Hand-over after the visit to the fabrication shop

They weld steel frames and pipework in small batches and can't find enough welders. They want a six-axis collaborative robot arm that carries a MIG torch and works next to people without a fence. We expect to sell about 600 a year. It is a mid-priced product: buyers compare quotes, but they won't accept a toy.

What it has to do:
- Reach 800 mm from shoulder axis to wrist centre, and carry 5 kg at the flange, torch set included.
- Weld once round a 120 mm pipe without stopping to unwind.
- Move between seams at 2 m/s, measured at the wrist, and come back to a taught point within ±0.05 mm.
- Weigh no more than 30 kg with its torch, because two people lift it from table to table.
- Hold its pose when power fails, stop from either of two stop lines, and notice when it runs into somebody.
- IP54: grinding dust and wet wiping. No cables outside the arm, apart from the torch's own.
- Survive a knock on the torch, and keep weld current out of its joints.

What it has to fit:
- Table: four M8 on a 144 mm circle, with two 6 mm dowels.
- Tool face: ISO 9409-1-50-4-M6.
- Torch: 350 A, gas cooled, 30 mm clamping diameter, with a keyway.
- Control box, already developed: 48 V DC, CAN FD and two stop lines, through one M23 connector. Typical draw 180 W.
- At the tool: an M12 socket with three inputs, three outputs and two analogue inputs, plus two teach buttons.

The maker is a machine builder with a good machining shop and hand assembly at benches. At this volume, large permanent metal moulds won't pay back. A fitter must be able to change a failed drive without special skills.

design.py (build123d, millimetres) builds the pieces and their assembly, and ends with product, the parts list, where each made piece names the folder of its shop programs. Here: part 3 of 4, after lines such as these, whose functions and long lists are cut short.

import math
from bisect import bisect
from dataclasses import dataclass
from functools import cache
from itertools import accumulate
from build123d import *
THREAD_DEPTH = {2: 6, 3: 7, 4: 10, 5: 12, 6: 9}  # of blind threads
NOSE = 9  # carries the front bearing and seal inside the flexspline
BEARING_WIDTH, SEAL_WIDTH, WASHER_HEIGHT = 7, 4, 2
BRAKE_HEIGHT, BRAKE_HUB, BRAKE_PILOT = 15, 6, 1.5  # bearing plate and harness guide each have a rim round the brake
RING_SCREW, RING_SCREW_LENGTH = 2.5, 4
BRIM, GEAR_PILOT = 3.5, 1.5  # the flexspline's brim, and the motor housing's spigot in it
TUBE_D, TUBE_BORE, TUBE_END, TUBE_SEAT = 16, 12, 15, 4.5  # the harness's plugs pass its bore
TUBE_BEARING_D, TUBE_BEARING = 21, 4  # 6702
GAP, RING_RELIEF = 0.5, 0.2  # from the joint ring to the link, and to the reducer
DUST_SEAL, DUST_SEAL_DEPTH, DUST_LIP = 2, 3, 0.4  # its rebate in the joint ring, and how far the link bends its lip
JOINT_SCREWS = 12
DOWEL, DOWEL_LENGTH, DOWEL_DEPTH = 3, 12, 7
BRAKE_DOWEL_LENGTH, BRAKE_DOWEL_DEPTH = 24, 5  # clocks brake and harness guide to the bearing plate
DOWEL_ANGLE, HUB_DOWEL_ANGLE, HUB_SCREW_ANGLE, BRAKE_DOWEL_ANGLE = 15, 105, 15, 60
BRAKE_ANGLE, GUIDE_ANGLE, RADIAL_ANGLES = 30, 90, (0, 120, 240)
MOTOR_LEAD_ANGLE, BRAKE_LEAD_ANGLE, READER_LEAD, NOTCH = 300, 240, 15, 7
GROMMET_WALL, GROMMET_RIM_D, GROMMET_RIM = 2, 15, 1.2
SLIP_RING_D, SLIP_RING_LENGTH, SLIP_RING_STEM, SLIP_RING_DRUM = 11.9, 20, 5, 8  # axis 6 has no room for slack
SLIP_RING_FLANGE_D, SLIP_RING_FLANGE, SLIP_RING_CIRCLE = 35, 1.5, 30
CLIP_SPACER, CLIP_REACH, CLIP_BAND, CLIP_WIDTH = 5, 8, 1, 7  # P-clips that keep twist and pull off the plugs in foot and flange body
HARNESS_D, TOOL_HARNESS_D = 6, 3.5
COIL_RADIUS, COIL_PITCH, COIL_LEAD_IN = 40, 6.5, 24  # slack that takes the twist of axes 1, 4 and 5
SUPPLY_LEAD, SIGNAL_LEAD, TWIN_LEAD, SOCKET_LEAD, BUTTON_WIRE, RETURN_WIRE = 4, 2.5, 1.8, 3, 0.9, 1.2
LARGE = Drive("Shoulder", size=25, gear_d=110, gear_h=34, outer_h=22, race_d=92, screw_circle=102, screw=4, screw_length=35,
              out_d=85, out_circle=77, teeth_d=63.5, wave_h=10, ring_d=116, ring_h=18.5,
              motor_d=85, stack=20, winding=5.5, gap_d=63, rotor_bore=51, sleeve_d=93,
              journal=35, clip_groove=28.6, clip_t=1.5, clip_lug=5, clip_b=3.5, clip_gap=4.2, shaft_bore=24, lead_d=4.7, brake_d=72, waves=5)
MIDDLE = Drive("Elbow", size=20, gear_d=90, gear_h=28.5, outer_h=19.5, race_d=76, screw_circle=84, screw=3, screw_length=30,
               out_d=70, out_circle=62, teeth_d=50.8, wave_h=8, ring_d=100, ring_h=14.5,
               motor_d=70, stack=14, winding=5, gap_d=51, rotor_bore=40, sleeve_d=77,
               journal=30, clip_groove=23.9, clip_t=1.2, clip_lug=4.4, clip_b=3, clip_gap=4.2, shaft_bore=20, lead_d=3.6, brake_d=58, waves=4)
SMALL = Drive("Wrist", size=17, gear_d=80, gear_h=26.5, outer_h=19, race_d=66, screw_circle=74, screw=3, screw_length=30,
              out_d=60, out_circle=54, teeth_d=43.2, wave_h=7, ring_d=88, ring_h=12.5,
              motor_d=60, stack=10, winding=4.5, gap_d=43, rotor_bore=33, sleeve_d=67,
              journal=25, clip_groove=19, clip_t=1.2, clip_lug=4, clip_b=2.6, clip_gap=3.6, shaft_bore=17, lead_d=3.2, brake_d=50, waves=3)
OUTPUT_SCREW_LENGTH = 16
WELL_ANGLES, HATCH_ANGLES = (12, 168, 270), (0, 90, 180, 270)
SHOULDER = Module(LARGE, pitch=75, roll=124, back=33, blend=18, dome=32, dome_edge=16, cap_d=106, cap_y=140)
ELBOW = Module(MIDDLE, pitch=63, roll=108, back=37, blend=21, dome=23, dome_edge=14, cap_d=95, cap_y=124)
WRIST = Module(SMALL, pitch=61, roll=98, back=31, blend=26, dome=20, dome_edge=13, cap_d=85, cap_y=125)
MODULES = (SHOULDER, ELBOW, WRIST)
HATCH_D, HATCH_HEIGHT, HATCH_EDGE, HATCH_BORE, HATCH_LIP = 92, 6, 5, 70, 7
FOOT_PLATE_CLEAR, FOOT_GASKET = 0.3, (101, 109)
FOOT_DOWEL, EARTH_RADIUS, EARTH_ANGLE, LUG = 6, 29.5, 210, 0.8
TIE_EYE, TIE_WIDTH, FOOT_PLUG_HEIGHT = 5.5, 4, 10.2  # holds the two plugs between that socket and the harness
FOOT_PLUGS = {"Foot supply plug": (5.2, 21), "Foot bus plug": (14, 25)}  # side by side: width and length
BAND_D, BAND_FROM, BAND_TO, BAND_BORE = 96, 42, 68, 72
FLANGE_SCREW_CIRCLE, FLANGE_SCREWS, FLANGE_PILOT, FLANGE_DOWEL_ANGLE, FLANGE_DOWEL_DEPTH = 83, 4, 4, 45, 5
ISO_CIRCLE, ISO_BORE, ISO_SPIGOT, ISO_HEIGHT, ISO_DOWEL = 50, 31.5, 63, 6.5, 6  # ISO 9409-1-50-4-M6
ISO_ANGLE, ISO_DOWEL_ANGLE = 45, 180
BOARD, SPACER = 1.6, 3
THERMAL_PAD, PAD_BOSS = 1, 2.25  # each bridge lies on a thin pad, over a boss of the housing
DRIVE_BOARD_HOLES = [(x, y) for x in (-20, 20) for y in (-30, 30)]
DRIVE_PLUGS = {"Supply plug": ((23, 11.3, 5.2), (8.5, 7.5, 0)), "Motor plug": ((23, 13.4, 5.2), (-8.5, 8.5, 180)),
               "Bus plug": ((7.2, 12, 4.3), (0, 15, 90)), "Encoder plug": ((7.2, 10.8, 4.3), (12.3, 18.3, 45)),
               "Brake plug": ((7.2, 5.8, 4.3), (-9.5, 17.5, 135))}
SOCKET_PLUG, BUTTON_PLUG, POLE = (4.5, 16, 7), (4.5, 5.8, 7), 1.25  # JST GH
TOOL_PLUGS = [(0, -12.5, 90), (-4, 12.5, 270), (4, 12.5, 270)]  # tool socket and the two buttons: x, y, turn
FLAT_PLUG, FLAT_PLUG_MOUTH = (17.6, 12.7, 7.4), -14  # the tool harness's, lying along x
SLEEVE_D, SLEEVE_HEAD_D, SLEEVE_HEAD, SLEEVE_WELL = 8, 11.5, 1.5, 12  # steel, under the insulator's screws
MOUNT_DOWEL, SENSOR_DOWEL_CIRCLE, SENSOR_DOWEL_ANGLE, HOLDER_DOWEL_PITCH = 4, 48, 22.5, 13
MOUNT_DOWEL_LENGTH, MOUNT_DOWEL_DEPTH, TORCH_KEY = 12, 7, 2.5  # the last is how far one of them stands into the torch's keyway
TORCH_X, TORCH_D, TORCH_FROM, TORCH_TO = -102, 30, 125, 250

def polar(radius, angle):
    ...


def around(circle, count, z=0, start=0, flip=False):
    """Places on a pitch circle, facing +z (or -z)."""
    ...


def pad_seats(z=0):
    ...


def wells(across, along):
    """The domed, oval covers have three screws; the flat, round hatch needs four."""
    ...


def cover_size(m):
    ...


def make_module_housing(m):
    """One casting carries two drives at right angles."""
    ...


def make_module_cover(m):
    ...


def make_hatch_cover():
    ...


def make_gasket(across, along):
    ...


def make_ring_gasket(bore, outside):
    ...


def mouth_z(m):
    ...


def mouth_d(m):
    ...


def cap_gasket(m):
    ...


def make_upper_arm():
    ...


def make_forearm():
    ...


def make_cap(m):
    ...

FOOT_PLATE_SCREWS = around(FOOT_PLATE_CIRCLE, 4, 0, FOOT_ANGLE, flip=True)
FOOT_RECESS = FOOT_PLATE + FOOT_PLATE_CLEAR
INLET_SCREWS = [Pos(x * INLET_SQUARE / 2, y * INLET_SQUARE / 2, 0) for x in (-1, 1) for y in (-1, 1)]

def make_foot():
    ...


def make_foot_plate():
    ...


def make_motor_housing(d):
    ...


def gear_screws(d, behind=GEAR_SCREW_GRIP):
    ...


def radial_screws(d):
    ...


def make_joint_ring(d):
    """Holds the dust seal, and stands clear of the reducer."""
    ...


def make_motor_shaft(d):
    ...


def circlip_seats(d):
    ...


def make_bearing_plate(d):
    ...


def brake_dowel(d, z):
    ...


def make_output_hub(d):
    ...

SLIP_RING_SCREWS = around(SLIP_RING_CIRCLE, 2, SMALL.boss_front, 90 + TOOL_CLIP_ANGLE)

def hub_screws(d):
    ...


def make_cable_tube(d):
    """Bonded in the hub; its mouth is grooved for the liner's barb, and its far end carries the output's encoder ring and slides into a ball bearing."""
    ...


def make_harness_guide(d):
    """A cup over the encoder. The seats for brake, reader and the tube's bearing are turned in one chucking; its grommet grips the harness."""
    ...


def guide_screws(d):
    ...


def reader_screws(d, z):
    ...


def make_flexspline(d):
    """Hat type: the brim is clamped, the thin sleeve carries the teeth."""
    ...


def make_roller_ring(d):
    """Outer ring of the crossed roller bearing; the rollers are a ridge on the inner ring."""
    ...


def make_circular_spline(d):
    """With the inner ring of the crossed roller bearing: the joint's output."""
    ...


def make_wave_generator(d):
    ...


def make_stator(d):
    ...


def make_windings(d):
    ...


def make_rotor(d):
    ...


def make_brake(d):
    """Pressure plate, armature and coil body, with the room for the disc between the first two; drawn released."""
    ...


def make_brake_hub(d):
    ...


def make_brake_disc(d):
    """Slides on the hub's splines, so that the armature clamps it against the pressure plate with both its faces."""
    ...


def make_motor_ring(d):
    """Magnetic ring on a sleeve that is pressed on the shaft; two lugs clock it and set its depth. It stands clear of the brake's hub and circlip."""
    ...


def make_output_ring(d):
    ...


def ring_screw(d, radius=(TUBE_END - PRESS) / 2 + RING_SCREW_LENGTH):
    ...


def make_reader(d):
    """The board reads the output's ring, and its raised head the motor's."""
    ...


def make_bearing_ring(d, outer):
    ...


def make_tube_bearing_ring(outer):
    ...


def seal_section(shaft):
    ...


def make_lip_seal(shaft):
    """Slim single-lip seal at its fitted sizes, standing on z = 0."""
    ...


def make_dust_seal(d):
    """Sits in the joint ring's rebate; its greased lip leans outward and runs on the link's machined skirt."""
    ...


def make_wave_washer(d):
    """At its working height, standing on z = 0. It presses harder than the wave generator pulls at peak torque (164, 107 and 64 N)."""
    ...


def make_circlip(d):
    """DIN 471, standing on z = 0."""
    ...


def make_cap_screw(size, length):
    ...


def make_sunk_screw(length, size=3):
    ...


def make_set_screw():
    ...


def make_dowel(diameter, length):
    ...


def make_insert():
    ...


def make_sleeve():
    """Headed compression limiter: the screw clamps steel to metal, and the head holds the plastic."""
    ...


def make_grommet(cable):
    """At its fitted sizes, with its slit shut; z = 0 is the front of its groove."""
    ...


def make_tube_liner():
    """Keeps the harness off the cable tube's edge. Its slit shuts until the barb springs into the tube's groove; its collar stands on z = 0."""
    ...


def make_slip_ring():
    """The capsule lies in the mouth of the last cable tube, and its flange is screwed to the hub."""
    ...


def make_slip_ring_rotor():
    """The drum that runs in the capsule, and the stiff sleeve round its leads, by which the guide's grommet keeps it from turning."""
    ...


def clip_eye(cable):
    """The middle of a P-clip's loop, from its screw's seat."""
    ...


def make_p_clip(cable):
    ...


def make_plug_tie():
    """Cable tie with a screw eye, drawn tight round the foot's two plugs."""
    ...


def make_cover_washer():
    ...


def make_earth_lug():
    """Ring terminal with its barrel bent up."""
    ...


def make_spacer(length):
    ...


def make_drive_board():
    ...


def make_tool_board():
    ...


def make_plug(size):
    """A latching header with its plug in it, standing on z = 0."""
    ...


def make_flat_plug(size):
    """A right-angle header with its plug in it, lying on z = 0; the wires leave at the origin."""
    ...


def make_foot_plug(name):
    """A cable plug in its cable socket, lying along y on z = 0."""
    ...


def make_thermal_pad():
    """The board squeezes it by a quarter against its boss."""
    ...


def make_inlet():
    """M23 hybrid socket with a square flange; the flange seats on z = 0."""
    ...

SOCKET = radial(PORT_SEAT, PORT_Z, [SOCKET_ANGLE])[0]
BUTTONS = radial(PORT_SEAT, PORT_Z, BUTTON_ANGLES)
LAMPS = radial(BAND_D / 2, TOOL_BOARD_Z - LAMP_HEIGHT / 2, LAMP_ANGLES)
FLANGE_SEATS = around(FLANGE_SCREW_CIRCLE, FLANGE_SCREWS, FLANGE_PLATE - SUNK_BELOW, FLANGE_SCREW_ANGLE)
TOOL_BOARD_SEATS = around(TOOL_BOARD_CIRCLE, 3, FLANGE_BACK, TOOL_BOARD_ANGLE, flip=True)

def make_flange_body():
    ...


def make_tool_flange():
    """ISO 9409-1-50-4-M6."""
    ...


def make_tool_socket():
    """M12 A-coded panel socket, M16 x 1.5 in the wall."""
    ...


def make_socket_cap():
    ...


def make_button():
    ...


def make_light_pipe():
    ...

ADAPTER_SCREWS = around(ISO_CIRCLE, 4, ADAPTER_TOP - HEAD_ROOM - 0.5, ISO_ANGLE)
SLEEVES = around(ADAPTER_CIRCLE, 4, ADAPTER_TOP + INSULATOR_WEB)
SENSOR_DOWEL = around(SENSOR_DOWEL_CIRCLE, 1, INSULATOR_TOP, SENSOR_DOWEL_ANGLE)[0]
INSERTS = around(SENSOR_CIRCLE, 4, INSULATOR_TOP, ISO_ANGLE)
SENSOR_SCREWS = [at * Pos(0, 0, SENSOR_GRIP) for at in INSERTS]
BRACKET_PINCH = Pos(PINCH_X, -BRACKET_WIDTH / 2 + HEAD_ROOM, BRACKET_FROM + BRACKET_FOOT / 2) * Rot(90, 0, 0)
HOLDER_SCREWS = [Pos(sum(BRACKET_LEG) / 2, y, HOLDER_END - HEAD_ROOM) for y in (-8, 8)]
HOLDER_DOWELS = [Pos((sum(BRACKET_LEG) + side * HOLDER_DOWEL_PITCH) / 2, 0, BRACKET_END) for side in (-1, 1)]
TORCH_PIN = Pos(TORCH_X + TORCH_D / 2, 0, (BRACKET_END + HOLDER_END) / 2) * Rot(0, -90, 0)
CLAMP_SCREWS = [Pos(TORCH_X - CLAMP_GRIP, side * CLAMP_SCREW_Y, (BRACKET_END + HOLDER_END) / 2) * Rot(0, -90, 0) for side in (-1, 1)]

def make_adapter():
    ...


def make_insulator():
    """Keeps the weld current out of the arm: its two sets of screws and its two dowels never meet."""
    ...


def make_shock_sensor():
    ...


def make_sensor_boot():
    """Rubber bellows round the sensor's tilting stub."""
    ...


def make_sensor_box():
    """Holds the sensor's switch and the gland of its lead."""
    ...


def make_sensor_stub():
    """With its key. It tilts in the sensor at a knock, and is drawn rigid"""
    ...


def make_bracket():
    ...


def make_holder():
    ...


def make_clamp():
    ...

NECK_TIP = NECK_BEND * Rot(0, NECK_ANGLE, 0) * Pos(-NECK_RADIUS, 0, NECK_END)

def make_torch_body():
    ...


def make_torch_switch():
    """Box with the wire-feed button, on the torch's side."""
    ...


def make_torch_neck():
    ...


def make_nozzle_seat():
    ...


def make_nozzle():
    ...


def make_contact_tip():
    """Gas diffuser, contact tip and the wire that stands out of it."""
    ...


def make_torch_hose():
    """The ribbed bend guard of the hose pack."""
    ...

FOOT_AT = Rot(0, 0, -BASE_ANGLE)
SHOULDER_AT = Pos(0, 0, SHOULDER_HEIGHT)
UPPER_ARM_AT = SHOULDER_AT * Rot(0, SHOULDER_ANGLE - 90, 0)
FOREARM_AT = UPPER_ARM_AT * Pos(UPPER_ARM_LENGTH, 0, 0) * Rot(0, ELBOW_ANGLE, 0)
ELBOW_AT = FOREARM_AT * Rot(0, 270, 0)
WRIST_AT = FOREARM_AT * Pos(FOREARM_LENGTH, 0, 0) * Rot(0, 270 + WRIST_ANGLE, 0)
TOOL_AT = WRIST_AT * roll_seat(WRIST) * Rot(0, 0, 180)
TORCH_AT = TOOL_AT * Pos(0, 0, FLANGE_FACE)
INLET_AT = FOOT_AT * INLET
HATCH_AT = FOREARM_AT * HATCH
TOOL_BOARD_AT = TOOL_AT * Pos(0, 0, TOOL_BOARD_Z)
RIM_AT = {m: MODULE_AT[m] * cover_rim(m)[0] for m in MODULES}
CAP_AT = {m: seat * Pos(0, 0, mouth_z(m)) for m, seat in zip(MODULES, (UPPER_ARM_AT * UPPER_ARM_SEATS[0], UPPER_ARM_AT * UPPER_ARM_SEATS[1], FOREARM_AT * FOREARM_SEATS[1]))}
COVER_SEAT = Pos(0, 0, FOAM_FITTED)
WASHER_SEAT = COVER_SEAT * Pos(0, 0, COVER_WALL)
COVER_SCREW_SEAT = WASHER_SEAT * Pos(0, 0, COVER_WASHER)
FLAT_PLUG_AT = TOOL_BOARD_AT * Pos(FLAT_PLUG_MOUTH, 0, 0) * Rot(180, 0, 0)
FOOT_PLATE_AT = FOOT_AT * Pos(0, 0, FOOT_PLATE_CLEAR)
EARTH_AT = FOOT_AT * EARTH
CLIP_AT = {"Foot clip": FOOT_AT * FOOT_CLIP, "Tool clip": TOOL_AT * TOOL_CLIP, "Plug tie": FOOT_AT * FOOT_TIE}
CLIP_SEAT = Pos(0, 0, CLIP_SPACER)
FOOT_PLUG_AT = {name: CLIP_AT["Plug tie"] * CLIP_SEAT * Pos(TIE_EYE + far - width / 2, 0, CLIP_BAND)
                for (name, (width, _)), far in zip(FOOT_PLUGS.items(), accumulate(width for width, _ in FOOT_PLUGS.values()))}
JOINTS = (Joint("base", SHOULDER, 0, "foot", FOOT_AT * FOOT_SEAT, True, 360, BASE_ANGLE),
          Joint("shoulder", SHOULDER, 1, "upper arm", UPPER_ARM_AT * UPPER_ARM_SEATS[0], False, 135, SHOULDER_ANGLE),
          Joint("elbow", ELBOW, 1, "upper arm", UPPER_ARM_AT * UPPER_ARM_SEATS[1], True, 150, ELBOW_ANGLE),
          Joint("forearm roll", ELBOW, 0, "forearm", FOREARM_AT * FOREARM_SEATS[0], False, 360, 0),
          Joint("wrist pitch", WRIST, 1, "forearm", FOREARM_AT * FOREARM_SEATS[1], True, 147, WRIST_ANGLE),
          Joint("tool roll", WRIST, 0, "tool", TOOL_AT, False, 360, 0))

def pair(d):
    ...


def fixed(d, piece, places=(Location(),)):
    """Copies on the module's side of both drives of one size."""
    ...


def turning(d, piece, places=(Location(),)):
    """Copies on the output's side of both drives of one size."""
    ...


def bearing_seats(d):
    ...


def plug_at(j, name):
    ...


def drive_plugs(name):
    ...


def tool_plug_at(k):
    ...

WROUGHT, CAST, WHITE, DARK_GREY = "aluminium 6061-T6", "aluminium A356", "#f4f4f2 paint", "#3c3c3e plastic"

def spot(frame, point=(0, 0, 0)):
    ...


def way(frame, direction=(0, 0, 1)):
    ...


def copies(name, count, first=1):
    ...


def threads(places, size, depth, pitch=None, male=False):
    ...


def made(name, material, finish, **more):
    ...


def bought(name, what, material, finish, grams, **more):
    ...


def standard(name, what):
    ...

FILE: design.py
def drive_pieces(d):
    n, k, screw = d.name, (LARGE, MIDDLE, SMALL).index(d), f"ISO4762 M{d.screw}x"
    reducer = f"strain wave reducer, hat simple unit {d.size}, 100 to 1, holes to order, " + ("high torque, 140 N m average", "high torque, 64 N m average", "39 N m average")[k]
    motor = f"frameless torque motor {d.motor_d} x {d.stack}, bore {d.rotor_bore}, 48 V, " + ("2 N m, 14 A, 21 A peak", "1 N m, 7 A, 11 A peak", "0.5 N m, 4 A, 6.5 A peak")[k]
    brake = f"spring-applied brake {(2, 1, 0.6)[k]} N m, 24 V {(9, 7, 6)[k]} W, slim, {d.brake_d} x {BRAKE_HEIGHT}, with splined hub, holes to order"
    encoder = f"dual absolute magnetic encoder, 17 and 19 bit, 3.3 V, reader {d.reader_d}, rings on hubs to order"
    bearing = f"sealed ball bearing {6807 - k}-2RS, {d.journal} x {d.bearing_d} x {BEARING_WIDTH}"
    tube_bearing = f"sealed ball bearing 6702-2RS, {TUBE_END} x {TUBE_BEARING_D} x {TUBE_BEARING}"
    dust_seal = f"axial lip seal {d.gear_d + 2 * RING_RELIEF} x {d.gear_d + 2 * DUST_SEAL} x {DUST_SEAL_DEPTH + GAP + DUST_LIP}, nbr, greased"
    spline_threads = threads(around(d.out_circle, JOINT_SCREWS, d.gear_h), d.screw, 8) + threads(around(d.out_circle, 2, d.gear_h, HUB_SCREW_ANGLE), 3, THREAD_DEPTH[3])
    return (made(f"{n} motor housing", WROUGHT, "anodised aluminium") | made(f"{n} joint ring", WROUGHT, "polished aluminium")
            | made(f"{n} motor shaft", "alloy steel 42CrMo4", "bright steel")
            | made(f"{n} bearing plate", WROUGHT, "anodised aluminium")
            | made(f"{n} output hub", WROUGHT, "anodised aluminium") | made(f"{n} cable tube", WROUGHT, "plain aluminium")
            | made(f"{n} harness guide", WROUGHT, "anodised aluminium")
            | bought(f"{n} flexspline", reducer, "alloy steel", "bright steel", (100, 66, 56)[k])
            | bought(f"{n} roller ring", reducer, "bearing steel", "grey steel", (395, 215, 185)[k], threads=threads(gear_screws(d, -BRIM), 2, THREAD_DEPTH[2]))
            | bought(f"{n} circular spline", reducer, "bearing steel", "ground steel", (690, 405, 290)[k], threads=spline_threads)
            | bought(f"{n} wave generator", reducer, "bearing steel", "bright steel", (160, 72, 45)[k])
            | bought(f"{n} stator", motor, "laminated silicon steel", "steel", (253, 125, 68)[k])
            | bought(f"{n} windings", motor, "copper, potted", "copper", (180, 110, 70)[k])
            | bought(f"{n} rotor", motor, "steel ring with neodymium magnets", "nickel", (170, 92, 54)[k])
            | bought(f"{n} brake", brake, "mild steel S235", "zinc steel", (310, 190, 145)[k],
                     threads=threads(around(d.brake_circle, 3, d.brake_back, GUIDE_ANGLE, flip=True), 3, THREAD_DEPTH[3]))
            | bought(f"{n} brake hub", brake, "steel C45", "bright steel", (9, 8, 6)[k])
            | bought(f"{n} brake disc", brake, "steel with linings", "black linings", (17, 8, 5)[k])
            | bought(f"{n} motor encoder ring", encoder, "mild steel S235", "black magnetic rim on steel", (31, 27, 22)[k])
            | bought(f"{n} output encoder ring", encoder, "mild steel S235", "black magnetic rim on steel", (22, 15, 8)[k],
                     threads=threads([ring_screw(d, d.end_d / 2 + 2)], RING_SCREW, (d.end_d + 4 - TUBE_END) / 2))
            | bought(f"{n} encoder reader", encoder, "glass-epoxy board", "green", (9, 6, 4)[k])
            | bought(f"{n} tube bearing outer ring", tube_bearing, "bearing steel", "ground steel", 2.2)
            | bought(f"{n} tube bearing inner ring", tube_bearing, "bearing steel", "ground steel", 1.5)
            | bought(f"{n} bearing outer ring", bearing, "bearing steel", "ground steel", (19, 16, 14)[k])
            | bought(f"{n} bearing inner ring", bearing, "bearing steel", "ground steel", (11, 10, 8)[k])
            | bought(f"{n} inner lip seal", f"rotary shaft seal {d.journal} x {d.journal + 7} x {SEAL_WIDTH}, nbr", "rubber", "black rubber", 2)
            | bought(f"{n} outer lip seal", f"rotary shaft seal {d.end_d} x {d.end_d + 2 * seal_section(d.end_d):g} x {SEAL_WIDTH}, nbr", "rubber", "black rubber", 2)
            | bought(f"{n} dust seal", dust_seal, "rubber", "black rubber", 1.7)
            | bought(f"{n} wave washer", f"wave spring washer {d.bearing_d - 0.4} x {d.bearing_d - 6.8:.1f} x 0.5, {(220, 150, 90)[k]} N", "spring steel", "bright steel", 1.5, flexible=True)
            | bought(f"{n} circlip", f"shaft circlip DIN 471 {d.end_d} x {d.clip_t}, groove {d.clip_groove} x {d.clip_width:.1f}", "spring steel", "blackened spring steel", 2)
            | standard(f"{n} reducer screw", f"{screw}{d.screw_length}") | standard(f"{n} output screw", f"{screw}{OUTPUT_SCREW_LENGTH}")
            | standard(f"{n} gear screw", "ISO4762 M2x10") | standard(f"{n} hub screw", "ISO10642 M3x8") | standard(f"{n} plate screw", "ISO10642 M3x8")
            | standard(f"{n} brake screw", "ISO4762 M3x20") | standard(f"{n} guide screw", "ISO4762 M3x12")
            | standard(f"{n} reader screw", "ISO4762 M2x5") | standard(f"{n} ring screw", f"ISO4026 M{RING_SCREW}x{RING_SCREW_LENGTH}")
            | standard(f"{n} brake dowel", f"ISO2338 {DOWEL}x{BRAKE_DOWEL_LENGTH}")
            | standard(f"{n} housing dowel", f"ISO2338 {DOWEL}x{DOWEL_LENGTH}") | standard(f"{n} hub dowel", f"ISO2338 {DOWEL}x{DOWEL_LENGTH}")
            | made(f"{n} housing", CAST, WHITE) | made(f"{n} cover", "ABS", DARK_GREY) | made(f"{n} gasket", "foam", "black foam")
            | made(f"{n} cap", "ABS", "black plastic") | made(f"{n} cap gasket", "foam", "black foam") | standard(f"{n} cover screw", "ISO4762 M3x10"))


ON_MODULE = {"motor housing": 1, "joint ring": 1, "bearing plate": 1, "flexspline": 1, "roller ring": 1, "stator": 1, "windings": 1, "brake": 1,
             "encoder reader": 1, "bearing outer ring": 2, "inner lip seal": 1, "dust seal": 1, "wave washer": 1, "reducer screw": JOINT_SCREWS,
             "plate screw": 3, "brake screw": 3, "guide screw": 3, "reader screw": 2, "housing dowel": 1, "brake dowel": 1, "harness guide": 1,
             "tube bearing outer ring": 1, "gear screw": 3}
ON_ROTOR = {"motor shaft": 1, "wave generator": 1, "rotor": 1, "brake hub": 1, "brake disc": 1, "motor encoder ring": 1, "bearing inner ring": 2, "circlip": 2}
ON_OUTPUT = {"output hub": 1, "cable tube": 1, "circular spline": 1, "output encoder ring": 1, "outer lip seal": 1, "output screw": JOINT_SCREWS,
             "hub screw": 2, "hub dowel": 1, "ring screw": 1, "tube bearing inner ring": 1}


def parts(j, *names):
    """The copies of these pieces that belong to one drive."""
    counts = ON_MODULE | ON_ROTOR | ON_OUTPUT
    return [copy for name in names for copy in copies(f"{j.drive.name} {name}", counts[name], j.index * counts[name] + 1)]


def grommet(j):
    return "Tool grommet-1" if j is JOINTS[-1] else f"Harness grommet-{JOINTS.index(j) + 1}"


def liners(j):
    """The harness turns in a liner at each output, and twists on beyond it; the last output has the slip ring instead."""
    return [] if j is JOINTS[-1] else [f"Tube liner-{JOINTS.index(j) + 1}"]


def clip_parts(name):
    k = list(CLIP_AT).index(name) + 1
    return [f"Clip spacer-{k}", f"{name}-1", f"Clip screw-{k}"]


def board_parts(m):
    k = MODULES.index(m)
    counts = {"Drive board": 1, **dict.fromkeys(DRIVE_PLUGS, 2), "Board spacer": 4, "Board screw": 4, "Thermal pad": 2, "Cover washer": 3}
    return {name: copies(name, count, k * count + 1) for name, count in counts.items()}


def board_plugs(m):
    return [copy for name in DRIVE_PLUGS for copy in board_parts(m)[name]]

def module_body_copies(m):
    n = m.drive.name
    return [f"{n} housing-1", f"{n} cover-1", f"{n} gasket-1", *copies(f"{n} cover screw", 3), *sum(board_parts(m).values(), []),
            *[copy for j in pair(m.drive) for copy in [*parts(j, *ON_MODULE), grommet(j)]], *["Slip ring rotor-1"] * (m is WRIST)]


def outputs(link):
    return [copy for j in JOINTS if j.link == link for copy in parts(j, *ON_OUTPUT) + liners(j)]


def axis(j):
    """Pitch axes point along +y, roll axes toward the tool."""
    return way(j.fixed, (0, 0, -1 if j.index or j.carried else 1))


def drive_joins(j):
    """Glue is retaining compound; nothing glued has to come off to change reducer, brake, encoder or a seal.
    Both motor bearings slide in their bores, and the wave washer holds them against the housing's shoulder."""
    pairs = [("stator", "motor housing", "glue"), ("rotor", "motor shaft", "glue"), ("cable tube", "output hub", "glue"),
             ("joint ring", "motor housing", "press"), ("dust seal", "joint ring", "press"), ("inner lip seal", "motor housing", "press"),
             ("outer lip seal", "output hub", "press"), ("housing dowel", "motor housing", "press"), ("hub dowel", "output hub", "press"),
             ("brake dowel", "bearing plate", "press"), ("tube bearing outer ring", "harness guide", "press"), ("motor encoder ring", "motor shaft", "press")]
    return ([[parts(j, a)[0], parts(j, b)[0], how] for a, b, how in pairs] + [[liner, *parts(j, "cable tube"), "snap"] for liner in liners(j)]
            + [[clip, *parts(j, "motor shaft"), "snap"] for clip in parts(j, "circlip")]
            + [[inner, *parts(j, "motor shaft"), "press"] for inner in parts(j, "bearing inner ring")])


def put(names, frame, side=1, travel=40):
    """One step of the order: the copies come in along the frame's z, from its + or - side."""
    return {"put": names, "from": way(frame, (0, 0, side)), "travel": travel}


def drive_steps(j):
    """One cartridge, built on the bench. The rotor goes in on a mandrel through its shaft, which keeps the magnets off the stator.
    The motor's encoder ring is pressed on while the shaft's gear end is still bare, and stands on the press."""
    front_clip, rear_clip = parts(j, "circlip")
    at, front_bearing, rear_bearing = j.fixed, *zip(parts(j, "bearing inner ring"), parts(j, "bearing outer ring"))
    rotor = [{"put": parts(j, "motor shaft")}, put(parts(j, "rotor"), at, -1, 70), put(list(front_bearing), at, 1, 55), put(list(rear_bearing), at, -1)]
    hub = [{"put": parts(j, "output hub")}, put(parts(j, "outer lip seal"), at, -1, 15), put(parts(j, "cable tube"), at, -1, 20), put(parts(j, "hub dowel"), at, 1, 20)]
    plate = [{"put": parts(j, "bearing plate")}, put(parts(j, "brake dowel"), at, -1, 15)]
    guide = [{"put": parts(j, "harness guide")}, put(parts(j, "tube bearing outer ring", "tube bearing inner ring"), at, 1, 20),
             put(parts(j, "encoder reader"), at, 1, 20), put(parts(j, "reader screw"), at, 1, 20)]
    return {"group": f"{j.name} drive", "steps": [
        {"put": parts(j, "motor housing")}, put(parts(j, "joint ring"), at, 1, 20), put(parts(j, "housing dowel"), at, 1, 25),
        put(parts(j, "stator", "windings"), at, -1, 50),
        {"group": f"{j.name} rotor", "steps": rotor}, put([f"@{j.name} rotor"], at, -1, 95),
        put(parts(j, "inner lip seal"), at, 1, 45), put(parts(j, "wave washer"), at, -1),
        {"group": f"{j.name} plate", "steps": plate}, put([f"@{j.name} plate"], at, -1),
        *[put([screw], at * seat, 1, 15) for screw, seat in zip(parts(j, "plate screw"), radial_screws(j.drive))],
        put(parts(j, "brake", "brake disc", "brake hub"), at, -1, 25), put(parts(j, "brake screw"), at, -1, 30),
        put([rear_clip], at, -1, 15), put(parts(j, "motor encoder ring"), at, -1, 15),
        put(parts(j, "flexspline", "roller ring", "circular spline", "wave generator"), at, 1, 50), put(parts(j, "gear screw"), at, -1, 75),
        put([front_clip], at, 1, 15), put(parts(j, "dust seal"), at, 1, 35),
        {"group": f"{j.name} hub", "steps": hub}, put([f"@{j.name} hub"], at, 1, 120), put(parts(j, "hub screw"), at, 1, 20),
        put(parts(j, "output encoder ring"), at, -1, 15), put(parts(j, "ring screw"), j.output * ring_screw(j.drive), 1, 15),
        {"group": f"{j.name} guide", "steps": guide}, put([f"@{j.name} guide"], at, -1, 15), put(parts(j, "guide screw"), at, -1, 25),
        *[put(["Slip ring-1", "Slip ring rotor-1"], at, 1, 110), put(copies("Slip ring screw", 2), at, 1, 15)] * (j is JOINTS[-1]),
        *[put([grommet(j)], at, -1, 15)] * (j.index == 0)]}


def module_steps(m):
    steps = [{"put": [f"{m.drive.name} housing-1"]}]
    for j in pair(m.drive):
        steps += [drive_steps(j), put([f"@{j.name} drive"], j.fixed, 1, 85), put(parts(j, "reducer screw"), j.fixed, 1, 55)]
    return {"group": f"{m.drive.name.lower()} module", "steps": steps}


def link_steps(j, travel):
    """The link is screwed to the drive; the harness is drawn through, plugs first, and its slit liner is snapped in round it."""
    return [put(parts(j, "output screw"), j.fixed, 1, travel), *[put([liner], j.fixed, 1, 15) for liner in liners(j)]]


def closing_steps(m):
    """The leads are drawn up through the board's window; it is screwed down, plugged in from above and covered."""
    n, at, own, pitch = m.drive.name, RIM_AT[m], board_parts(m), pair(m.drive)[1]
    board = [{"put": own["Drive board"]}, put(board_plugs(m), at, 1, 10)]
    return [put([grommet(pitch)], pitch.fixed, -1, 15), put(own["Board spacer"] + own["Thermal pad"], at, 1, 10),
            {"group": f"{n.lower()} board", "steps": board}, put([f"@{n.lower()} board"], at, 1, 30),
            put(own["Board screw"], at, 1, 20), put([f"{n} gasket-1"], at, 1, 15), put([f"{n} cover-1"], at, 1, 15),
            put(own["Cover washer"], at), put(copies(f"{n} cover screw", 3), at)]


def through(body, frame, point, direction=(0, 0, 1)):
    return [body, spot(frame, point), way(frame, direction)]


def backward(points):
    return [[body, point, [-v for v in direction]] for body, point, direction in points[::-1]]


def bend(cable):
    return 3 * cable + 0.5


def tube_run(j):
    """From the guide's grommet, which grips the harness, into the liner, in which it turns."""
    d = j.drive
    return [through(j.body, j.fixed, (0, 0, d.grommet_back - GROMMET_RIM)), through(j.body, j.fixed, (0, 0, d.guide_back + 2)),
            through(j.link, j.output, (0, 0, d.boss_front - 2))]


def loop(body, frame, rows):
    return [through(body, frame, (x, y, z), (*polar(1, heading), slope)) for x, y, z, heading, slope in rows]


def coil(body, frame, radius, turns, pitch):
    """Clockwise from the frame's +x, and down its z."""
    return loop(body, frame, [(*polar(radius, -90 * k), -pitch * k / 4, -90 * k - 90, -pitch / (math.tau * radius)) for k in range(round(4 * turns) + 1)])


def slack_coil(j, z, start, turns):
    """On along a roll axis, out in a half circle, and back toward the drive in loose turns."""
    frame, r = j.output * Pos(0, 0, z) * Rot(0, 0, start), COIL_RADIUS / 2
    out = [(r - polar(r, a)[0], polar(r, a)[1], -below, 90 - a, slope) for a, below, slope in COIL_WAY_IN]
    return [through(j.link, frame, (0, 0, -COIL_LEAD_IN)), *loop(j.link, frame, out), *coil(j.link, frame, COIL_RADIUS, turns, COIL_PITCH)]


def in_clip(body, name, cable):
    x, _, z = clip_eye(cable)
    return [through(body, CLIP_AT[name] * CLIP_SEAT, (x, y, z), (0, -1, 0)) for y in (CLIP_WIDTH / 2 - 2, -CLIP_WIDTH / 2)]


def foot_leads(name, cable, pole):
    """From the harness's clip to one of the foot's plugs, and from that to the arm socket."""
    near, far = (through("foot", FOOT_PLUG_AT[name], (0, side * FOOT_PLUGS[name][1] / 2, FOOT_PLUG_HEIGHT / 2), (0, -1, 0)) for side in (1, -1))
    runs = [in_clip("foot", "Foot clip", HARNESS_D)[-1], near], [far, through("foot", INLET_AT, (*pole, -14))]
    return [{"d": cable, "finish": "black plastic", "through": run} for run in runs]


def drive_cables(j):
    """The five leads of one drive; each comes up through the board's window and bends over into its plug."""
    d, back = j.drive, (0, 0, -1)

    def lead(name, cable, colour, *points, flat=0, lean=0):
        at, r = plug_at(j, name) * Pos(0, 0, DRIVE_PLUGS[name][0][2] / 2) * Rot(lean, 0, 0), bend(cable)
        over = [through(j.body, at, (-flat - r, 0, -r)), *[through(j.body, at, (-x, 0, 0), (1, 0, 0)) for x in sorted({flat, 0}, reverse=True)]]
        return {"d": cable, "finish": f"{colour} plastic", "through": [*points, *over]}

    def beside(angle, cable, *start):
        at, r = j.fixed * Rot(0, 0, angle), (d.guide_d + cable + 0.5) / 2
        return [through(j.body, at, point, back) for point in (*start, (r, 0, d.brake_back + BRAKE_PILOT), (r, 0, d.guide_back))]

    breakout = through(j.body, j.fixed, (0, 0, d.grommet_back - GROMMET_RIM), back)
    motor = beside(MOTOR_LEAD_ANGLE, d.lead_d, (d.lead_radius, 0, d.stack_back - d.winding), (d.lead_radius, 0, d.plate_back))
    return [lead("Motor plug", d.lead_d, "orange", *motor, lean=-30),
            lead("Brake plug", TWIN_LEAD, "red", *beside(BRAKE_LEAD_ANGLE, TWIN_LEAD, ((d.brake_d + TWIN_LEAD) / 2, 0, d.plate_back - 4)), flat=3),
            lead("Encoder plug", SIGNAL_LEAD, "grey", *[through(j.body, j.fixed, (READER_LEAD, 0, z), back) for z in (d.reader_back, d.guide_back)], flat=6),
            lead("Bus plug", SIGNAL_LEAD, "black", breakout),
            lead("Supply plug", RETURN_WIRE if j is JOINTS[-1] else SUPPLY_LEAD, "black", breakout, lean=-5 * j.index)]


def tool_lead(cable, colour, start, plug, shift=0):
    """From a socket or button round a service loop to its plug, so that the flange lifts 40 for plugging in. shift: one wire of a pair."""
    first, last = TOOL_AT * start * Pos(-shift, 0, 0), tool_plug_at(plug) * Pos(0, shift * math.copysign(1, -TOOL_PLUGS[plug][0]), BUTTON_PLUG[2])
    ends = [through("tool", at, (0, 0, 0), (0, 0, -1)) for at in (first, last)]
    return {"d": cable, "finish": f"{colour} plastic", "through": [ends[0], *loop("tool", TOOL_AT * Pos(0, 0, shift), TOOL_LOOPS[plug]), ends[1]]}


def along(body, frame, rows, stations):
    """Points down the middle of a link."""
    return [through(body, frame, (b[0], (b[1] + b[2]) / 2, 0), (c[0] - a[0], (c[1] + c[2] - a[1] - a[2]) / 2, 0))
            for a, b, c in zip(rows, rows[1:], rows[2:]) if b[0] in stations]


def under_cap(j):
    """The harness arches out of its liner, over the screw heads and down the ramp into the arm."""
    d, frame, r, wall, top = j.drive, j.output * Rot(0, 0, 180), bend(HARNESS_D), mouth_d(j.module) / 2, mouth_z(j.module)
    return [through(j.link, frame, (r, 0, d.boss_front - 2 + r), (1, 0, 0)), through(j.link, frame, (wall, 0, top - 13.5), (1, 0, -0.75)),
            through(j.link, frame, (wall + 24, 0, top - 24), (1, 0, -0.2))]


# The way into a slack coil: degrees round the half circle, depth under the first turn, slope
COIL_WAY_IN = [(15, 10, 1.1), (60, 1.5, 0.25), (120, -0.5, 0)]
# The tool harness's turn to its clip, and the service loops of the tool socket and the two buttons: x, y, z, heading, slope
CLIP_LOOP = [(0, 13, 51, 75, 0), (19, 22, 44, 335, 0)]
TOOL_LOOPS = [[(14, -15, 50, 210, -0.2), (-9, -30, 43, 190, 0), (-21, -19, 41, 85, 0), (-11, -10, 42, 0, 0)],
              [(3, 21, 53, 180, 0), (-4, 24, 53, 130, 0), (-13, 26, 52, 200, -0.1), (-12, 16, 45, 350, -0.1)],
              [(-14, 16, 53, 45, 0), (0, 19, 56, 10, 0), (11, 21, 56, 345, 0), (11, 11, 46, 190, 0)]]
# The sensor's lead hangs in a loop, so that the torch can tilt: point and direction
SENSOR_LOOP = [((-56, -27, 95), (0, 0, -1)), ((-71, -26, 76), (-1, 0, 0)), ((-87, -24, 95), (-0.1, 0.1, 1))]

# A straight seam of 400 mm, then once round a pipe of 120 mm: the six joint angles, seconds, arc on
WELD_CYCLE = [((-49, 7, 19, 30, -29, -45), 0.9, False), ((-30, -2.5, 22.5, 19, -31, -27), 0.5, True), ((0, -6.5, 24, 0, -33, 0), 0.5, True),
              ((30, -2.5, 22.5, -19, -31, 27), 0.5, True), ((49, 7, 19, -30, -29, 45), 0.5, True), ((0, 40, -30, 0, 16, 180), 0.9, False),
              ((0, 40, -30, 0, 16, -180), 1.8, True), ((0, 0, 0, 0, 0, 0), 1, False)]


if __name__ == "__main__":
    dowel, spacer, pad, drive_board = make_dowel(DOWEL, DOWEL_LENGTH), make_spacer(SPACER), make_thermal_pad(), make_drive_board()
    washer, mount_dowel, tube_liner = make_cover_washer(), make_dowel(MOUNT_DOWEL, MOUNT_DOWEL_LENGTH), make_tube_liner()
    assembly = Compound(children=[
        FOOT_AT * make_foot(),  # Foot-1
        FOOT_PLATE_AT * make_foot_plate(),  # Foot plate-1
        FOOT_AT * Pos(0, 0, FOOT_RECESS) * make_ring_gasket(*FOOT_GASKET),  # Foot gasket-1
        *[FOOT_PLATE_AT * at * make_sunk_screw(8) for at in FOOT_PLATE_SCREWS],  # Foot plate screw
        EARTH_AT * make_earth_lug(),  # Earth lug-1
        EARTH_AT * Pos(0, 0, LUG) * make_cap_screw(4, 6),  # Earth screw-1
        INLET_AT * make_inlet(),  # Arm socket-1
        *[INLET_AT * at * Pos(0, 0, 3) * make_cap_screw(3, 8) for at in INLET_SCREWS],  # Arm socket screw
        UPPER_ARM_AT * make_upper_arm(),  # Upper arm-1
        FOREARM_AT * make_forearm(),  # Forearm-1
        HATCH_AT * make_gasket(HATCH_D / 2, HATCH_D / 2),  # Hatch gasket-1
        HATCH_AT * COVER_SEAT * make_hatch_cover(),  # Hatch cover-1
        *[HATCH_AT * COVER_SCREW_SEAT * at * make_cap_screw(3, 10) for at in wells(HATCH_D / 2, HATCH_D / 2)],  # Hatch screw
        *[HATCH_AT * WASHER_SEAT * at * washer for at in wells(HATCH_D / 2, HATCH_D / 2)],  # Hatch washer
        SHOULDER_AT * make_module_housing(SHOULDER),  # Shoulder housing-1
        RIM_AT[SHOULDER] * make_gasket(*cover_size(SHOULDER)),  # Shoulder gasket-1
        RIM_AT[SHOULDER] * COVER_SEAT * make_module_cover(SHOULDER),  # Shoulder cover-1
        *[RIM_AT[SHOULDER] * COVER_SCREW_SEAT * at * make_cap_screw(3, 10) for at in wells(*cover_size(SHOULDER))],  # Shoulder cover screw
        CAP_AT[SHOULDER] * make_ring_gasket(*cap_gasket(SHOULDER)),  # Shoulder cap gasket-1
        CAP_AT[SHOULDER] * COVER_SEAT * make_cap(SHOULDER),  # Shoulder cap-1
        *fixed(LARGE, make_motor_housing(LARGE)),  # Shoulder motor housing
        *fixed(LARGE, make_joint_ring(LARGE)),  # Shoulder joint ring
        *fixed(LARGE, make_bearing_plate(LARGE)),  # Shoulder bearing plate
        *fixed(LARGE, make_flexspline(LARGE)),  # Shoulder flexspline
        *fixed(LARGE, make_roller_ring(LARGE)),  # Shoulder roller ring
        *fixed(LARGE, make_stator(LARGE)),  # Shoulder stator
        *fixed(LARGE, make_windings(LARGE)),  # Shoulder windings
        *fixed(LARGE, make_brake(LARGE)),  # Shoulder brake
        *fixed(LARGE, make_reader(LARGE)),  # Shoulder encoder reader
        *fixed(LARGE, make_harness_guide(LARGE)),  # Shoulder harness guide
        *fixed(LARGE, make_dust_seal(LARGE)),  # Shoulder dust seal
        *fixed(LARGE, make_motor_shaft(LARGE)),  # Shoulder motor shaft
        *fixed(LARGE, make_rotor(LARGE)),  # Shoulder rotor
        *fixed(LARGE, make_wave_generator(LARGE)),  # Shoulder wave generator
        *fixed(LARGE, make_brake_hub(LARGE)),  # Shoulder brake hub
        *fixed(LARGE, make_brake_disc(LARGE)),  # Shoulder brake disc
        *fixed(LARGE, make_motor_ring(LARGE)),  # Shoulder motor encoder ring
        *fixed(LARGE, make_circlip(LARGE), circlip_seats(LARGE)),  # Shoulder circlip
        *fixed(LARGE, make_bearing_ring(LARGE, True), bearing_seats(LARGE)),  # Shoulder bearing outer ring
        *fixed(LARGE, make_bearing_ring(LARGE, False), bearing_seats(LARGE)),  # Shoulder bearing inner ring
        *fixed(LARGE, make_wave_washer(LARGE), [bearing_seats(LARGE)[1] * Pos(0, 0, -WASHER_HEIGHT)]),  # Shoulder wave washer
        *fixed(LARGE, make_lip_seal(LARGE.journal), [Pos(0, 0, NOSE - SEAL_WIDTH)]),  # Shoulder inner lip seal
        *fixed(LARGE, make_cap_screw(LARGE.screw, LARGE.screw_length), around(LARGE.screw_circle, JOINT_SCREWS, LARGE.outer_h)),  # Shoulder reducer screw
        *fixed(LARGE, make_cap_screw(2, 10), gear_screws(LARGE)),  # Shoulder gear screw
        *fixed(LARGE, make_sunk_screw(8), radial_screws(LARGE)),  # Shoulder plate screw
        *fixed(LARGE, make_cap_screw(3, 20), around(LARGE.brake_circle, 3, LARGE.brake_back, BRAKE_ANGLE, flip=True)),  # Shoulder brake screw
        *fixed(LARGE, make_cap_screw(3, 12), guide_screws(LARGE)),  # Shoulder guide screw
        *fixed(LARGE, make_cap_screw(2, 5), reader_screws(LARGE, LARGE.reader_front)),  # Shoulder reader screw
        *fixed(LARGE, make_tube_bearing_ring(True), [Pos(0, 0, LARGE.guide_back)]),  # Shoulder tube bearing outer ring
        *fixed(LARGE, make_dowel(DOWEL, BRAKE_DOWEL_LENGTH), [brake_dowel(LARGE, LARGE.plate_back + BRAKE_DOWEL_DEPTH)]),  # Shoulder brake dowel
        *fixed(LARGE, dowel, around(LARGE.screw_circle, 1, -8, DOWEL_ANGLE)),  # Shoulder housing dowel
        *turning(LARGE, make_circular_spline(LARGE)),  # Shoulder circular spline
        *turning(LARGE, make_output_hub(LARGE)),  # Shoulder output hub
        *turning(LARGE, make_cable_tube(LARGE)),  # Shoulder cable tube
        *turning(LARGE, make_output_ring(LARGE)),  # Shoulder output encoder ring
        *turning(LARGE, make_set_screw(), [ring_screw(LARGE)]),  # Shoulder ring screw
        *turning(LARGE, make_tube_bearing_ring(False), [Pos(0, 0, LARGE.guide_back)]),  # Shoulder tube bearing inner ring
        *turning(LARGE, make_lip_seal(LARGE.end_d), [Pos(0, 0, LARGE.seal_front) * Rot(180, 0, 0)]),  # Shoulder outer lip seal
        *turning(LARGE, make_cap_screw(LARGE.screw, OUTPUT_SCREW_LENGTH), around(LARGE.out_circle, JOINT_SCREWS, LARGE.web_top)),  # Shoulder output screw
        *turning(LARGE, make_sunk_screw(8), hub_screws(LARGE)),  # Shoulder hub screw
        *turning(LARGE, dowel, around(LARGE.out_circle, 1, LARGE.gear_h - 4, HUB_DOWEL_ANGLE)),  # Shoulder hub dowel
        ELBOW_AT * make_module_housing(ELBOW),  # Elbow housing-1
        RIM_AT[ELBOW] * make_gasket(*cover_size(ELBOW)),  # Elbow gasket-1
        RIM_AT[ELBOW] * COVER_SEAT * make_module_cover(ELBOW),  # Elbow cover-1
        *[RIM_AT[ELBOW] * COVER_SCREW_SEAT * at * make_cap_screw(3, 10) for at in wells(*cover_size(ELBOW))],  # Elbow cover screw
        CAP_AT[ELBOW] * make_ring_gasket(*cap_gasket(ELBOW)),  # Elbow cap gasket-1
        CAP_AT[ELBOW] * COVER_SEAT * make_cap(ELBOW),  # Elbow cap-1
        *fixed(MIDDLE, make_motor_housing(MIDDLE)),  # Elbow motor housing
        *fixed(MIDDLE, make_joint_ring(MIDDLE)),  # Elbow joint ring
        *fixed(MIDDLE, make_bearing_plate(MIDDLE)),  # Elbow bearing plate
        *fixed(MIDDLE, make_flexspline(MIDDLE)),  # Elbow flexspline
        *fixed(MIDDLE, make_roller_ring(MIDDLE)),  # Elbow roller ring
        *fixed(MIDDLE, make_stator(MIDDLE)),  # Elbow stator
        *fixed(MIDDLE, make_windings(MIDDLE)),  # Elbow windings
        *fixed(MIDDLE, make_brake(MIDDLE)),  # Elbow brake
        *fixed(MIDDLE, make_reader(MIDDLE)),  # Elbow encoder reader
        *fixed(MIDDLE, make_harness_guide(MIDDLE)),  # Elbow harness guide
        *fixed(MIDDLE, make_dust_seal(MIDDLE)),  # Elbow dust seal
        *fixed(MIDDLE, make_motor_shaft(MIDDLE)),  # Elbow motor shaft
        *fixed(MIDDLE, make_rotor(MIDDLE)),  # Elbow rotor
        *fixed(MIDDLE, make_wave_generator(MIDDLE)),  # Elbow wave generator
        *fixed(MIDDLE, make_brake_hub(MIDDLE)),  # Elbow brake hub
        *fixed(MIDDLE, make_brake_disc(MIDDLE)),  # Elbow brake disc
        *fixed(MIDDLE, make_motor_ring(MIDDLE)),  # Elbow motor encoder ring
        *fixed(MIDDLE, make_circlip(MIDDLE), circlip_seats(MIDDLE)),  # Elbow circlip
        *fixed(MIDDLE, make_bearing_ring(MIDDLE, True), bearing_seats(MIDDLE)),  # Elbow bearing outer ring
        *fixed(MIDDLE, make_bearing_ring(MIDDLE, False), bearing_seats(MIDDLE)),  # Elbow bearing inner ring
        *fixed(MIDDLE, make_wave_washer(MIDDLE), [bearing_seats(MIDDLE)[1] * Pos(0, 0, -WASHER_HEIGHT)]),  # Elbow wave washer
        *fixed(MIDDLE, make_lip_seal(MIDDLE.journal), [Pos(0, 0, NOSE - SEAL_WIDTH)]),  # Elbow inner lip seal
        *fixed(MIDDLE, make_cap_screw(MIDDLE.screw, MIDDLE.screw_length), around(MIDDLE.screw_circle, JOINT_SCREWS, MIDDLE.outer_h)),  # Elbow reducer screw
        *fixed(MIDDLE, make_cap_screw(2, 10), gear_screws(MIDDLE)),  # Elbow gear screw
        *fixed(MIDDLE, make_sunk_screw(8), radial_screws(MIDDLE)),  # Elbow plate screw
        *fixed(MIDDLE, make_cap_screw(3, 20), around(MIDDLE.brake_circle, 3, MIDDLE.brake_back, BRAKE_ANGLE, flip=True)),  # Elbow brake screw
        *fixed(MIDDLE, make_cap_screw(3, 12), guide_screws(MIDDLE)),  # Elbow guide screw
        *fixed(MIDDLE, make_cap_screw(2, 5), reader_screws(MIDDLE, MIDDLE.reader_front)),  # Elbow reader screw
        *fixed(MIDDLE, make_tube_bearing_ring(True), [Pos(0, 0, MIDDLE.guide_back)]),  # Elbow tube bearing outer ring
        *fixed(MIDDLE, make_dowel(DOWEL, BRAKE_DOWEL_LENGTH), [brake_dowel(MIDDLE, MIDDLE.plate_back + BRAKE_DOWEL_DEPTH)]),  # Elbow brake dowel
        *fixed(MIDDLE, dowel, around(MIDDLE.screw_circle, 1, -8, DOWEL_ANGLE)),  # Elbow housing dowel
        *turning(MIDDLE, make_circular_spline(MIDDLE)),  # Elbow circular spline
        *turning(MIDDLE, make_output_hub(MIDDLE)),  # Elbow output hub
        *turning(MIDDLE, make_cable_tube(MIDDLE)),  # Elbow cable tube
        *turning(MIDDLE, make_output_ring(MIDDLE)),  # Elbow output encoder ring
        *turning(MIDDLE, make_set_screw(), [ring_screw(MIDDLE)]),  # Elbow ring screw
        *turning(MIDDLE, make_tube_bearing_ring(False), [Pos(0, 0, MIDDLE.guide_back)]),  # Elbow tube bearing inner ring
        *turning(MIDDLE, make_lip_seal(MIDDLE.end_d), [Pos(0, 0, MIDDLE.seal_front) * Rot(180, 0, 0)]),  # Elbow outer lip seal
        *turning(MIDDLE, make_cap_screw(MIDDLE.screw, OUTPUT_SCREW_LENGTH), around(MIDDLE.out_circle, JOINT_SCREWS, MIDDLE.web_top)),  # Elbow output screw
        *turning(MIDDLE, make_sunk_screw(8), hub_screws(MIDDLE)),  # Elbow hub screw
        *turning(MIDDLE, dowel, around(MIDDLE.out_circle, 1, MIDDLE.gear_h - 4, HUB_DOWEL_ANGLE)),  # Elbow hub dowel
        WRIST_AT * make_module_housing(WRIST),  # Wrist housing-1
        RIM_AT[WRIST] * make_gasket(*cover_size(WRIST)),  # Wrist gasket-1
        RIM_AT[WRIST] * COVER_SEAT * make_module_cover(WRIST),  # Wrist cover-1
        *[RIM_AT[WRIST] * COVER_SCREW_SEAT * at * make_cap_screw(3, 10) for at in wells(*cover_size(WRIST))],  # Wrist cover screw
        CAP_AT[WRIST] * make_ring_gasket(*cap_gasket(WRIST)),  # Wrist cap gasket-1
        CAP_AT[WRIST] * COVER_SEAT * make_cap(WRIST),  # Wrist cap-1
        *fixed(SMALL, make_motor_housing(SMALL)),  # Wrist motor housing
        *fixed(SMALL, make_joint_ring(SMALL)),  # Wrist joint ring
        *fixed(SMALL, make_bearing_plate(SMALL)),  # Wrist bearing plate
        *fixed(SMALL, make_flexspline(SMALL)),  # Wrist flexspline
        *fixed(SMALL, make_roller_ring(SMALL)),  # Wrist roller ring
        *fixed(SMALL, make_stator(SMALL)),  # Wrist stator
        *fixed(SMALL, make_windings(SMALL)),  # Wrist windings
        *fixed(SMALL, make_brake(SMALL)),  # Wrist brake
        *fixed(SMALL, make_reader(SMALL)),  # Wrist encoder reader
        *fixed(SMALL, make_harness_guide(SMALL)),  # Wrist harness guide
        *fixed(SMALL, make_dust_seal(SMALL)),  # Wrist dust seal
        *fixed(SMALL, make_motor_shaft(SMALL)),  # Wrist motor shaft
        *fixed(SMALL, make_rotor(SMALL)),  # Wrist rotor
        *fixed(SMALL, make_wave_generator(SMALL)),  # Wrist wave generator
        *fixed(SMALL, make_brake_hub(SMALL)),  # Wrist brake hub
        *fixed(SMALL, make_brake_disc(SMALL)),  # Wrist brake disc
        *fixed(SMALL, make_motor_ring(SMALL)),  # Wrist motor encoder ring
        *fixed(SMALL, make_circlip(SMALL), circlip_seats(SMALL)),  # Wrist circlip
        *fixed(SMALL, make_bearing_ring(SMALL, True), bearing_seats(SMALL)),  # Wrist bearing outer ring
        *fixed(SMALL, make_bearing_ring(SMALL, False), bearing_seats(SMALL)),  # Wrist bearing inner ring
        *fixed(SMALL, make_wave_washer(SMALL), [bearing_seats(SMALL)[1] * Pos(0, 0, -WASHER_HEIGHT)]),  # Wrist wave washer
        *fixed(SMALL, make_lip_seal(SMALL.journal), [Pos(0, 0, NOSE - SEAL_WIDTH)]),  # Wrist inner lip seal
        *fixed(SMALL, make_cap_screw(SMALL.screw, SMALL.screw_length), around(SMALL.screw_circle, JOINT_SCREWS, SMALL.outer_h)),  # Wrist reducer screw
        *fixed(SMALL, make_cap_screw(2, 10), gear_screws(SMALL)),  # Wrist gear screw
        *fixed(SMALL, make_sunk_screw(8), radial_screws(SMALL)),  # Wrist plate screw
        *fixed(SMALL, make_cap_screw(3, 20), around(SMALL.brake_circle, 3, SMALL.brake_back, BRAKE_ANGLE, flip=True)),  # Wrist brake screw
        *fixed(SMALL, make_cap_screw(3, 12), guide_screws(SMALL)),  # Wrist guide screw
        *fixed(SMALL, make_cap_screw(2, 5), reader_screws(SMALL, SMALL.reader_front)),  # Wrist reader screw
        *fixed(SMALL, make_tube_bearing_ring(True), [Pos(0, 0, SMALL.guide_back)]),  # Wrist tube bearing outer ring
        *fixed(SMALL, make_dowel(DOWEL, BRAKE_DOWEL_LENGTH), [brake_dowel(SMALL, SMALL.plate_back + BRAKE_DOWEL_DEPTH)]),  # Wrist brake dowel
        *fixed(SMALL, dowel, around(SMALL.screw_circle, 1, -8, DOWEL_ANGLE)),  # Wrist housing dowel
        *turning(SMALL, make_circular_spline(SMALL)),  # Wrist circular spline
        *turning(SMALL, make_output_hub(SMALL)),  # Wrist output hub
        *turning(SMALL, make_cable_tube(SMALL)),  # Wrist cable tube
        *turning(SMALL, make_output_ring(SMALL)),  # Wrist output encoder ring
        *turning(SMALL, make_set_screw(), [ring_screw(SMALL)]),  # Wrist ring screw
        *turning(SMALL, make_tube_bearing_ring(False), [Pos(0, 0, SMALL.guide_back)]),  # Wrist tube bearing inner ring
        *turning(SMALL, make_lip_seal(SMALL.end_d), [Pos(0, 0, SMALL.seal_front) * Rot(180, 0, 0)]),  # Wrist outer lip seal
        *turning(SMALL, make_cap_screw(SMALL.screw, OUTPUT_SCREW_LENGTH), around(SMALL.out_circle, JOINT_SCREWS, SMALL.web_top)),  # Wrist output screw
        *turning(SMALL, make_sunk_screw(8), hub_screws(SMALL)),  # Wrist hub screw
        *turning(SMALL, dowel, around(SMALL.out_circle, 1, SMALL.gear_h - 4, HUB_DOWEL_ANGLE)),  # Wrist hub dowel
        *[j.fixed * Pos(0, 0, j.drive.grommet_front) * make_grommet(HARNESS_D) for j in JOINTS[:-1]],  # Harness grommet
        JOINTS[-1].fixed * Pos(0, 0, SMALL.grommet_front) * make_grommet(SLIP_RING_STEM),  # Tool grommet-1
        *[j.output * Pos(0, 0, j.drive.boss_front) * tube_liner for j in JOINTS[:-1]],  # Tube liner
        TOOL_AT * make_slip_ring(),  # Slip ring-1
        JOINTS[-1].fixed * make_slip_ring_rotor(),  # Slip ring rotor-1
        *[TOOL_AT * at * Pos(0, 0, SLIP_RING_FLANGE) * make_cap_screw(2, 6) for at in SLIP_RING_SCREWS],  # Slip ring screw
        *[at * make_spacer(CLIP_SPACER) for at in CLIP_AT.values()],  # Clip spacer
        CLIP_AT["Foot clip"] * CLIP_SEAT * make_p_clip(HARNESS_D),  # Foot clip-1
        CLIP_AT["Tool clip"] * CLIP_SEAT * make_p_clip(TOOL_HARNESS_D),  # Tool clip-1
        CLIP_AT["Plug tie"] * CLIP_SEAT * make_plug_tie(),  # Plug tie-1
        FOOT_PLUG_AT["Foot supply plug"] * make_foot_plug("Foot supply plug"),  # Foot supply plug-1
        FOOT_PLUG_AT["Foot bus plug"] * make_foot_plug("Foot bus plug"),  # Foot bus plug-1
        *[at * CLIP_SEAT * Pos(0, 0, 2 * CLIP_BAND) * make_cap_screw(3, 12) for at in CLIP_AT.values()],  # Clip screw
        *[RIM_AT[m] * WASHER_SEAT * at * washer for m in MODULES for at in wells(*cover_size(m))],  # Cover washer
        *[RIM_AT[m] * Pos(0, 0, SPACER) * drive_board for m in MODULES],  # Drive board
        *[RIM_AT[m] * Pos(*xy) * spacer for m in MODULES for xy in DRIVE_BOARD_HOLES],  # Board spacer
        *[RIM_AT[m] * Pos(*xy, SPACER + BOARD) * make_cap_screw(3, 10) for m in MODULES for xy in DRIVE_BOARD_HOLES],  # Board screw
        *[RIM_AT[m] * at * pad for m in MODULES for at in pad_seats(PAD_BOSS)],  # Thermal pad
        *drive_plugs("Supply plug"),  # Supply plug
        *drive_plugs("Motor plug"),  # Motor plug
        *drive_plugs("Bus plug"),  # Bus plug
        *drive_plugs("Encoder plug"),  # Encoder plug
        *drive_plugs("Brake plug"),  # Brake plug
        TOOL_AT * make_flange_body(),  # Flange body-1
        TOOL_AT * make_tool_flange(),  # Tool flange-1
        *[TOOL_AT * at * make_sunk_screw(10, 4) for at in FLANGE_SEATS],  # Flange screw
        *[TOOL_AT * at * make_dowel(DOWEL, 8) for at in around(FLANGE_SCREW_CIRCLE, 1, BAND_TO - FLANGE_DOWEL_DEPTH, FLANGE_DOWEL_ANGLE)],  # Flange dowel

        TOOL_BOARD_AT * make_tool_board(),  # Tool board-1
        *[TOOL_AT * at * spacer for at in TOOL_BOARD_SEATS],  # Tool board spacer
        *[TOOL_AT * at * Pos(0, 0, SPACER + BOARD) * make_cap_screw(3, 10) for at in TOOL_BOARD_SEATS],  # Tool board screw
        FLAT_PLUG_AT * make_flat_plug(FLAT_PLUG),  # Tool harness plug-1
        tool_plug_at(0) * make_plug(SOCKET_PLUG),  # Socket plug-1
        *[tool_plug_at(k) * make_plug(BUTTON_PLUG) for k in (1, 2)],  # Button plug
        TOOL_AT * SOCKET * make_tool_socket(),  # Tool socket-1
        TOOL_AT * SOCKET * make_socket_cap(),  # Socket cap-1
        *[TOOL_AT * at * make_button() for at in BUTTONS],  # Teach button
        *[TOOL_AT * at * make_light_pipe() for at in LAMPS],  # Light pipe
        TORCH_AT * make_adapter(),  # Torch adapter-1
        *[TORCH_AT * at * make_cap_screw(6, 12) for at in ADAPTER_SCREWS],  # Adapter screw
        *[TORCH_AT * at * make_dowel(ISO_DOWEL, 24) for at in around(ISO_CIRCLE, 1, 1 - DOWEL_DEPTH, ISO_DOWEL_ANGLE)],  # Adapter dowel
        TORCH_AT * make_insulator(),  # Insulator-1
        *[TORCH_AT * at * make_sleeve() for at in SLEEVES],  # Insulator sleeve
        *[TORCH_AT * at * Pos(0, 0, SLEEVE_HEAD) * make_cap_screw(5, 20) for at in SLEEVES],  # Insulator screw
        TORCH_AT * SENSOR_DOWEL * Pos(0, 0, -MOUNT_DOWEL_DEPTH) * mount_dowel,  # Sensor dowel-1
        *[TORCH_AT * at * make_insert() for at in INSERTS],  # Insert
        *[TORCH_AT * at * make_cap_screw(5, 35) for at in SENSOR_SCREWS],  # Sensor screw
        TORCH_AT * make_shock_sensor(),  # Shock sensor-1
        TORCH_AT * make_sensor_boot(),  # Sensor boot-1
        TORCH_AT * make_sensor_box(),  # Sensor box-1
        TORCH_AT * make_sensor_stub(),  # Sensor stub-1
        TORCH_AT * make_bracket(),  # Torch bracket-1
        *[TORCH_AT * at * Pos(0, 0, -MOUNT_DOWEL_DEPTH) * mount_dowel for at in HOLDER_DOWELS],  # Holder dowel
        TORCH_AT * make_holder(),  # Torch holder-1
        TORCH_AT * TORCH_PIN * Pos(0, 0, TORCH_KEY - MOUNT_DOWEL_LENGTH) * mount_dowel,  # Torch pin-1
        TORCH_AT * make_clamp(),  # Torch clamp-1
        TORCH_AT * BRACKET_PINCH * make_cap_screw(5, 20),  # Bracket screw-1
        *[TORCH_AT * at * make_cap_screw(4, 16) for at in CLAMP_SCREWS],  # Clamp screw
        *[TORCH_AT * at * make_cap_screw(5, 40) for at in HOLDER_SCREWS],  # Holder screw
        TORCH_AT * Pos(TORCH_X, 0, 0) * make_torch_body(),  # Torch body-1
        TORCH_AT * Pos(TORCH_X, 0, 0) * make_torch_switch(),  # Torch switch-1
        TORCH_AT * Pos(TORCH_X, 0, 0) * make_torch_hose(),  # Torch hose-1
        TORCH_AT * make_torch_neck(),  # Torch neck-1
        TORCH_AT * NECK_TIP * make_nozzle_seat(),  # Nozzle seat-1
        TORCH_AT * NECK_TIP * make_nozzle(),  # Gas nozzle-1
        TORCH_AT * NECK_TIP * make_contact_tip(),  # Contact tip-1
    ])

    J1, J2, J3, J4, J5, J6 = JOINTS
    SENSOR = "torch shock sensor with keyed stub and normally closed switch, 24 V"
    SLIP_RING = f"capsule slip ring {SLIP_RING_D} x {SLIP_RING_LENGTH} with flange and torque sleeve, 6 circuits, 2 A, 60 V, gold contacts"
    TORCH = "MIG robot torch 350 A, gas cooled, 22 degree neck, with keyway and hose pack"
    sensor = ["Shock sensor-1", "Sensor boot-1", "Sensor box-1", "Sensor stub-1"]
    torch = ["Torch body-1", "Torch switch-1", "Torch hose-1", "Torch neck-1", "Nozzle seat-1", "Gas nozzle-1", "Contact tip-1"]
    tool_plugs = ["Tool harness plug-1", "Socket plug-1", *copies("Button plug", 2)]
    foot_plugs, (tie_spacer, tie, tie_screw) = [f"{name}-1" for name in FOOT_PLUGS], clip_parts("Plug tie")
    hatch_washers, hatch_screws = (copies(name, len(HATCH_ANGLES)) for name in ("Hatch washer", "Hatch screw"))
    RATINGS = {LARGE: (140, 204, 180), MIDDLE: (64, 107, 180), SMALL: (35, 54, 200)}  # the lesser of motor x 101 x 0.7 and the reducer's limit
    PIN = f"ISO2338 {MOUNT_DOWEL}x{MOUNT_DOWEL_LENGTH}"
    HARNESS = {"d": HARNESS_D, "finish": "black rubber"}
    WASHER = ("nylon washer M3, close fitting, 3.1 x 6 x 0.5", "pa66", "black plastic", 0.01)  # keeps water out of the thread

    product = {
        "name": "Six-axis collaborative welding arm, 800 mm, 5 kg",
        "yearly": 600,
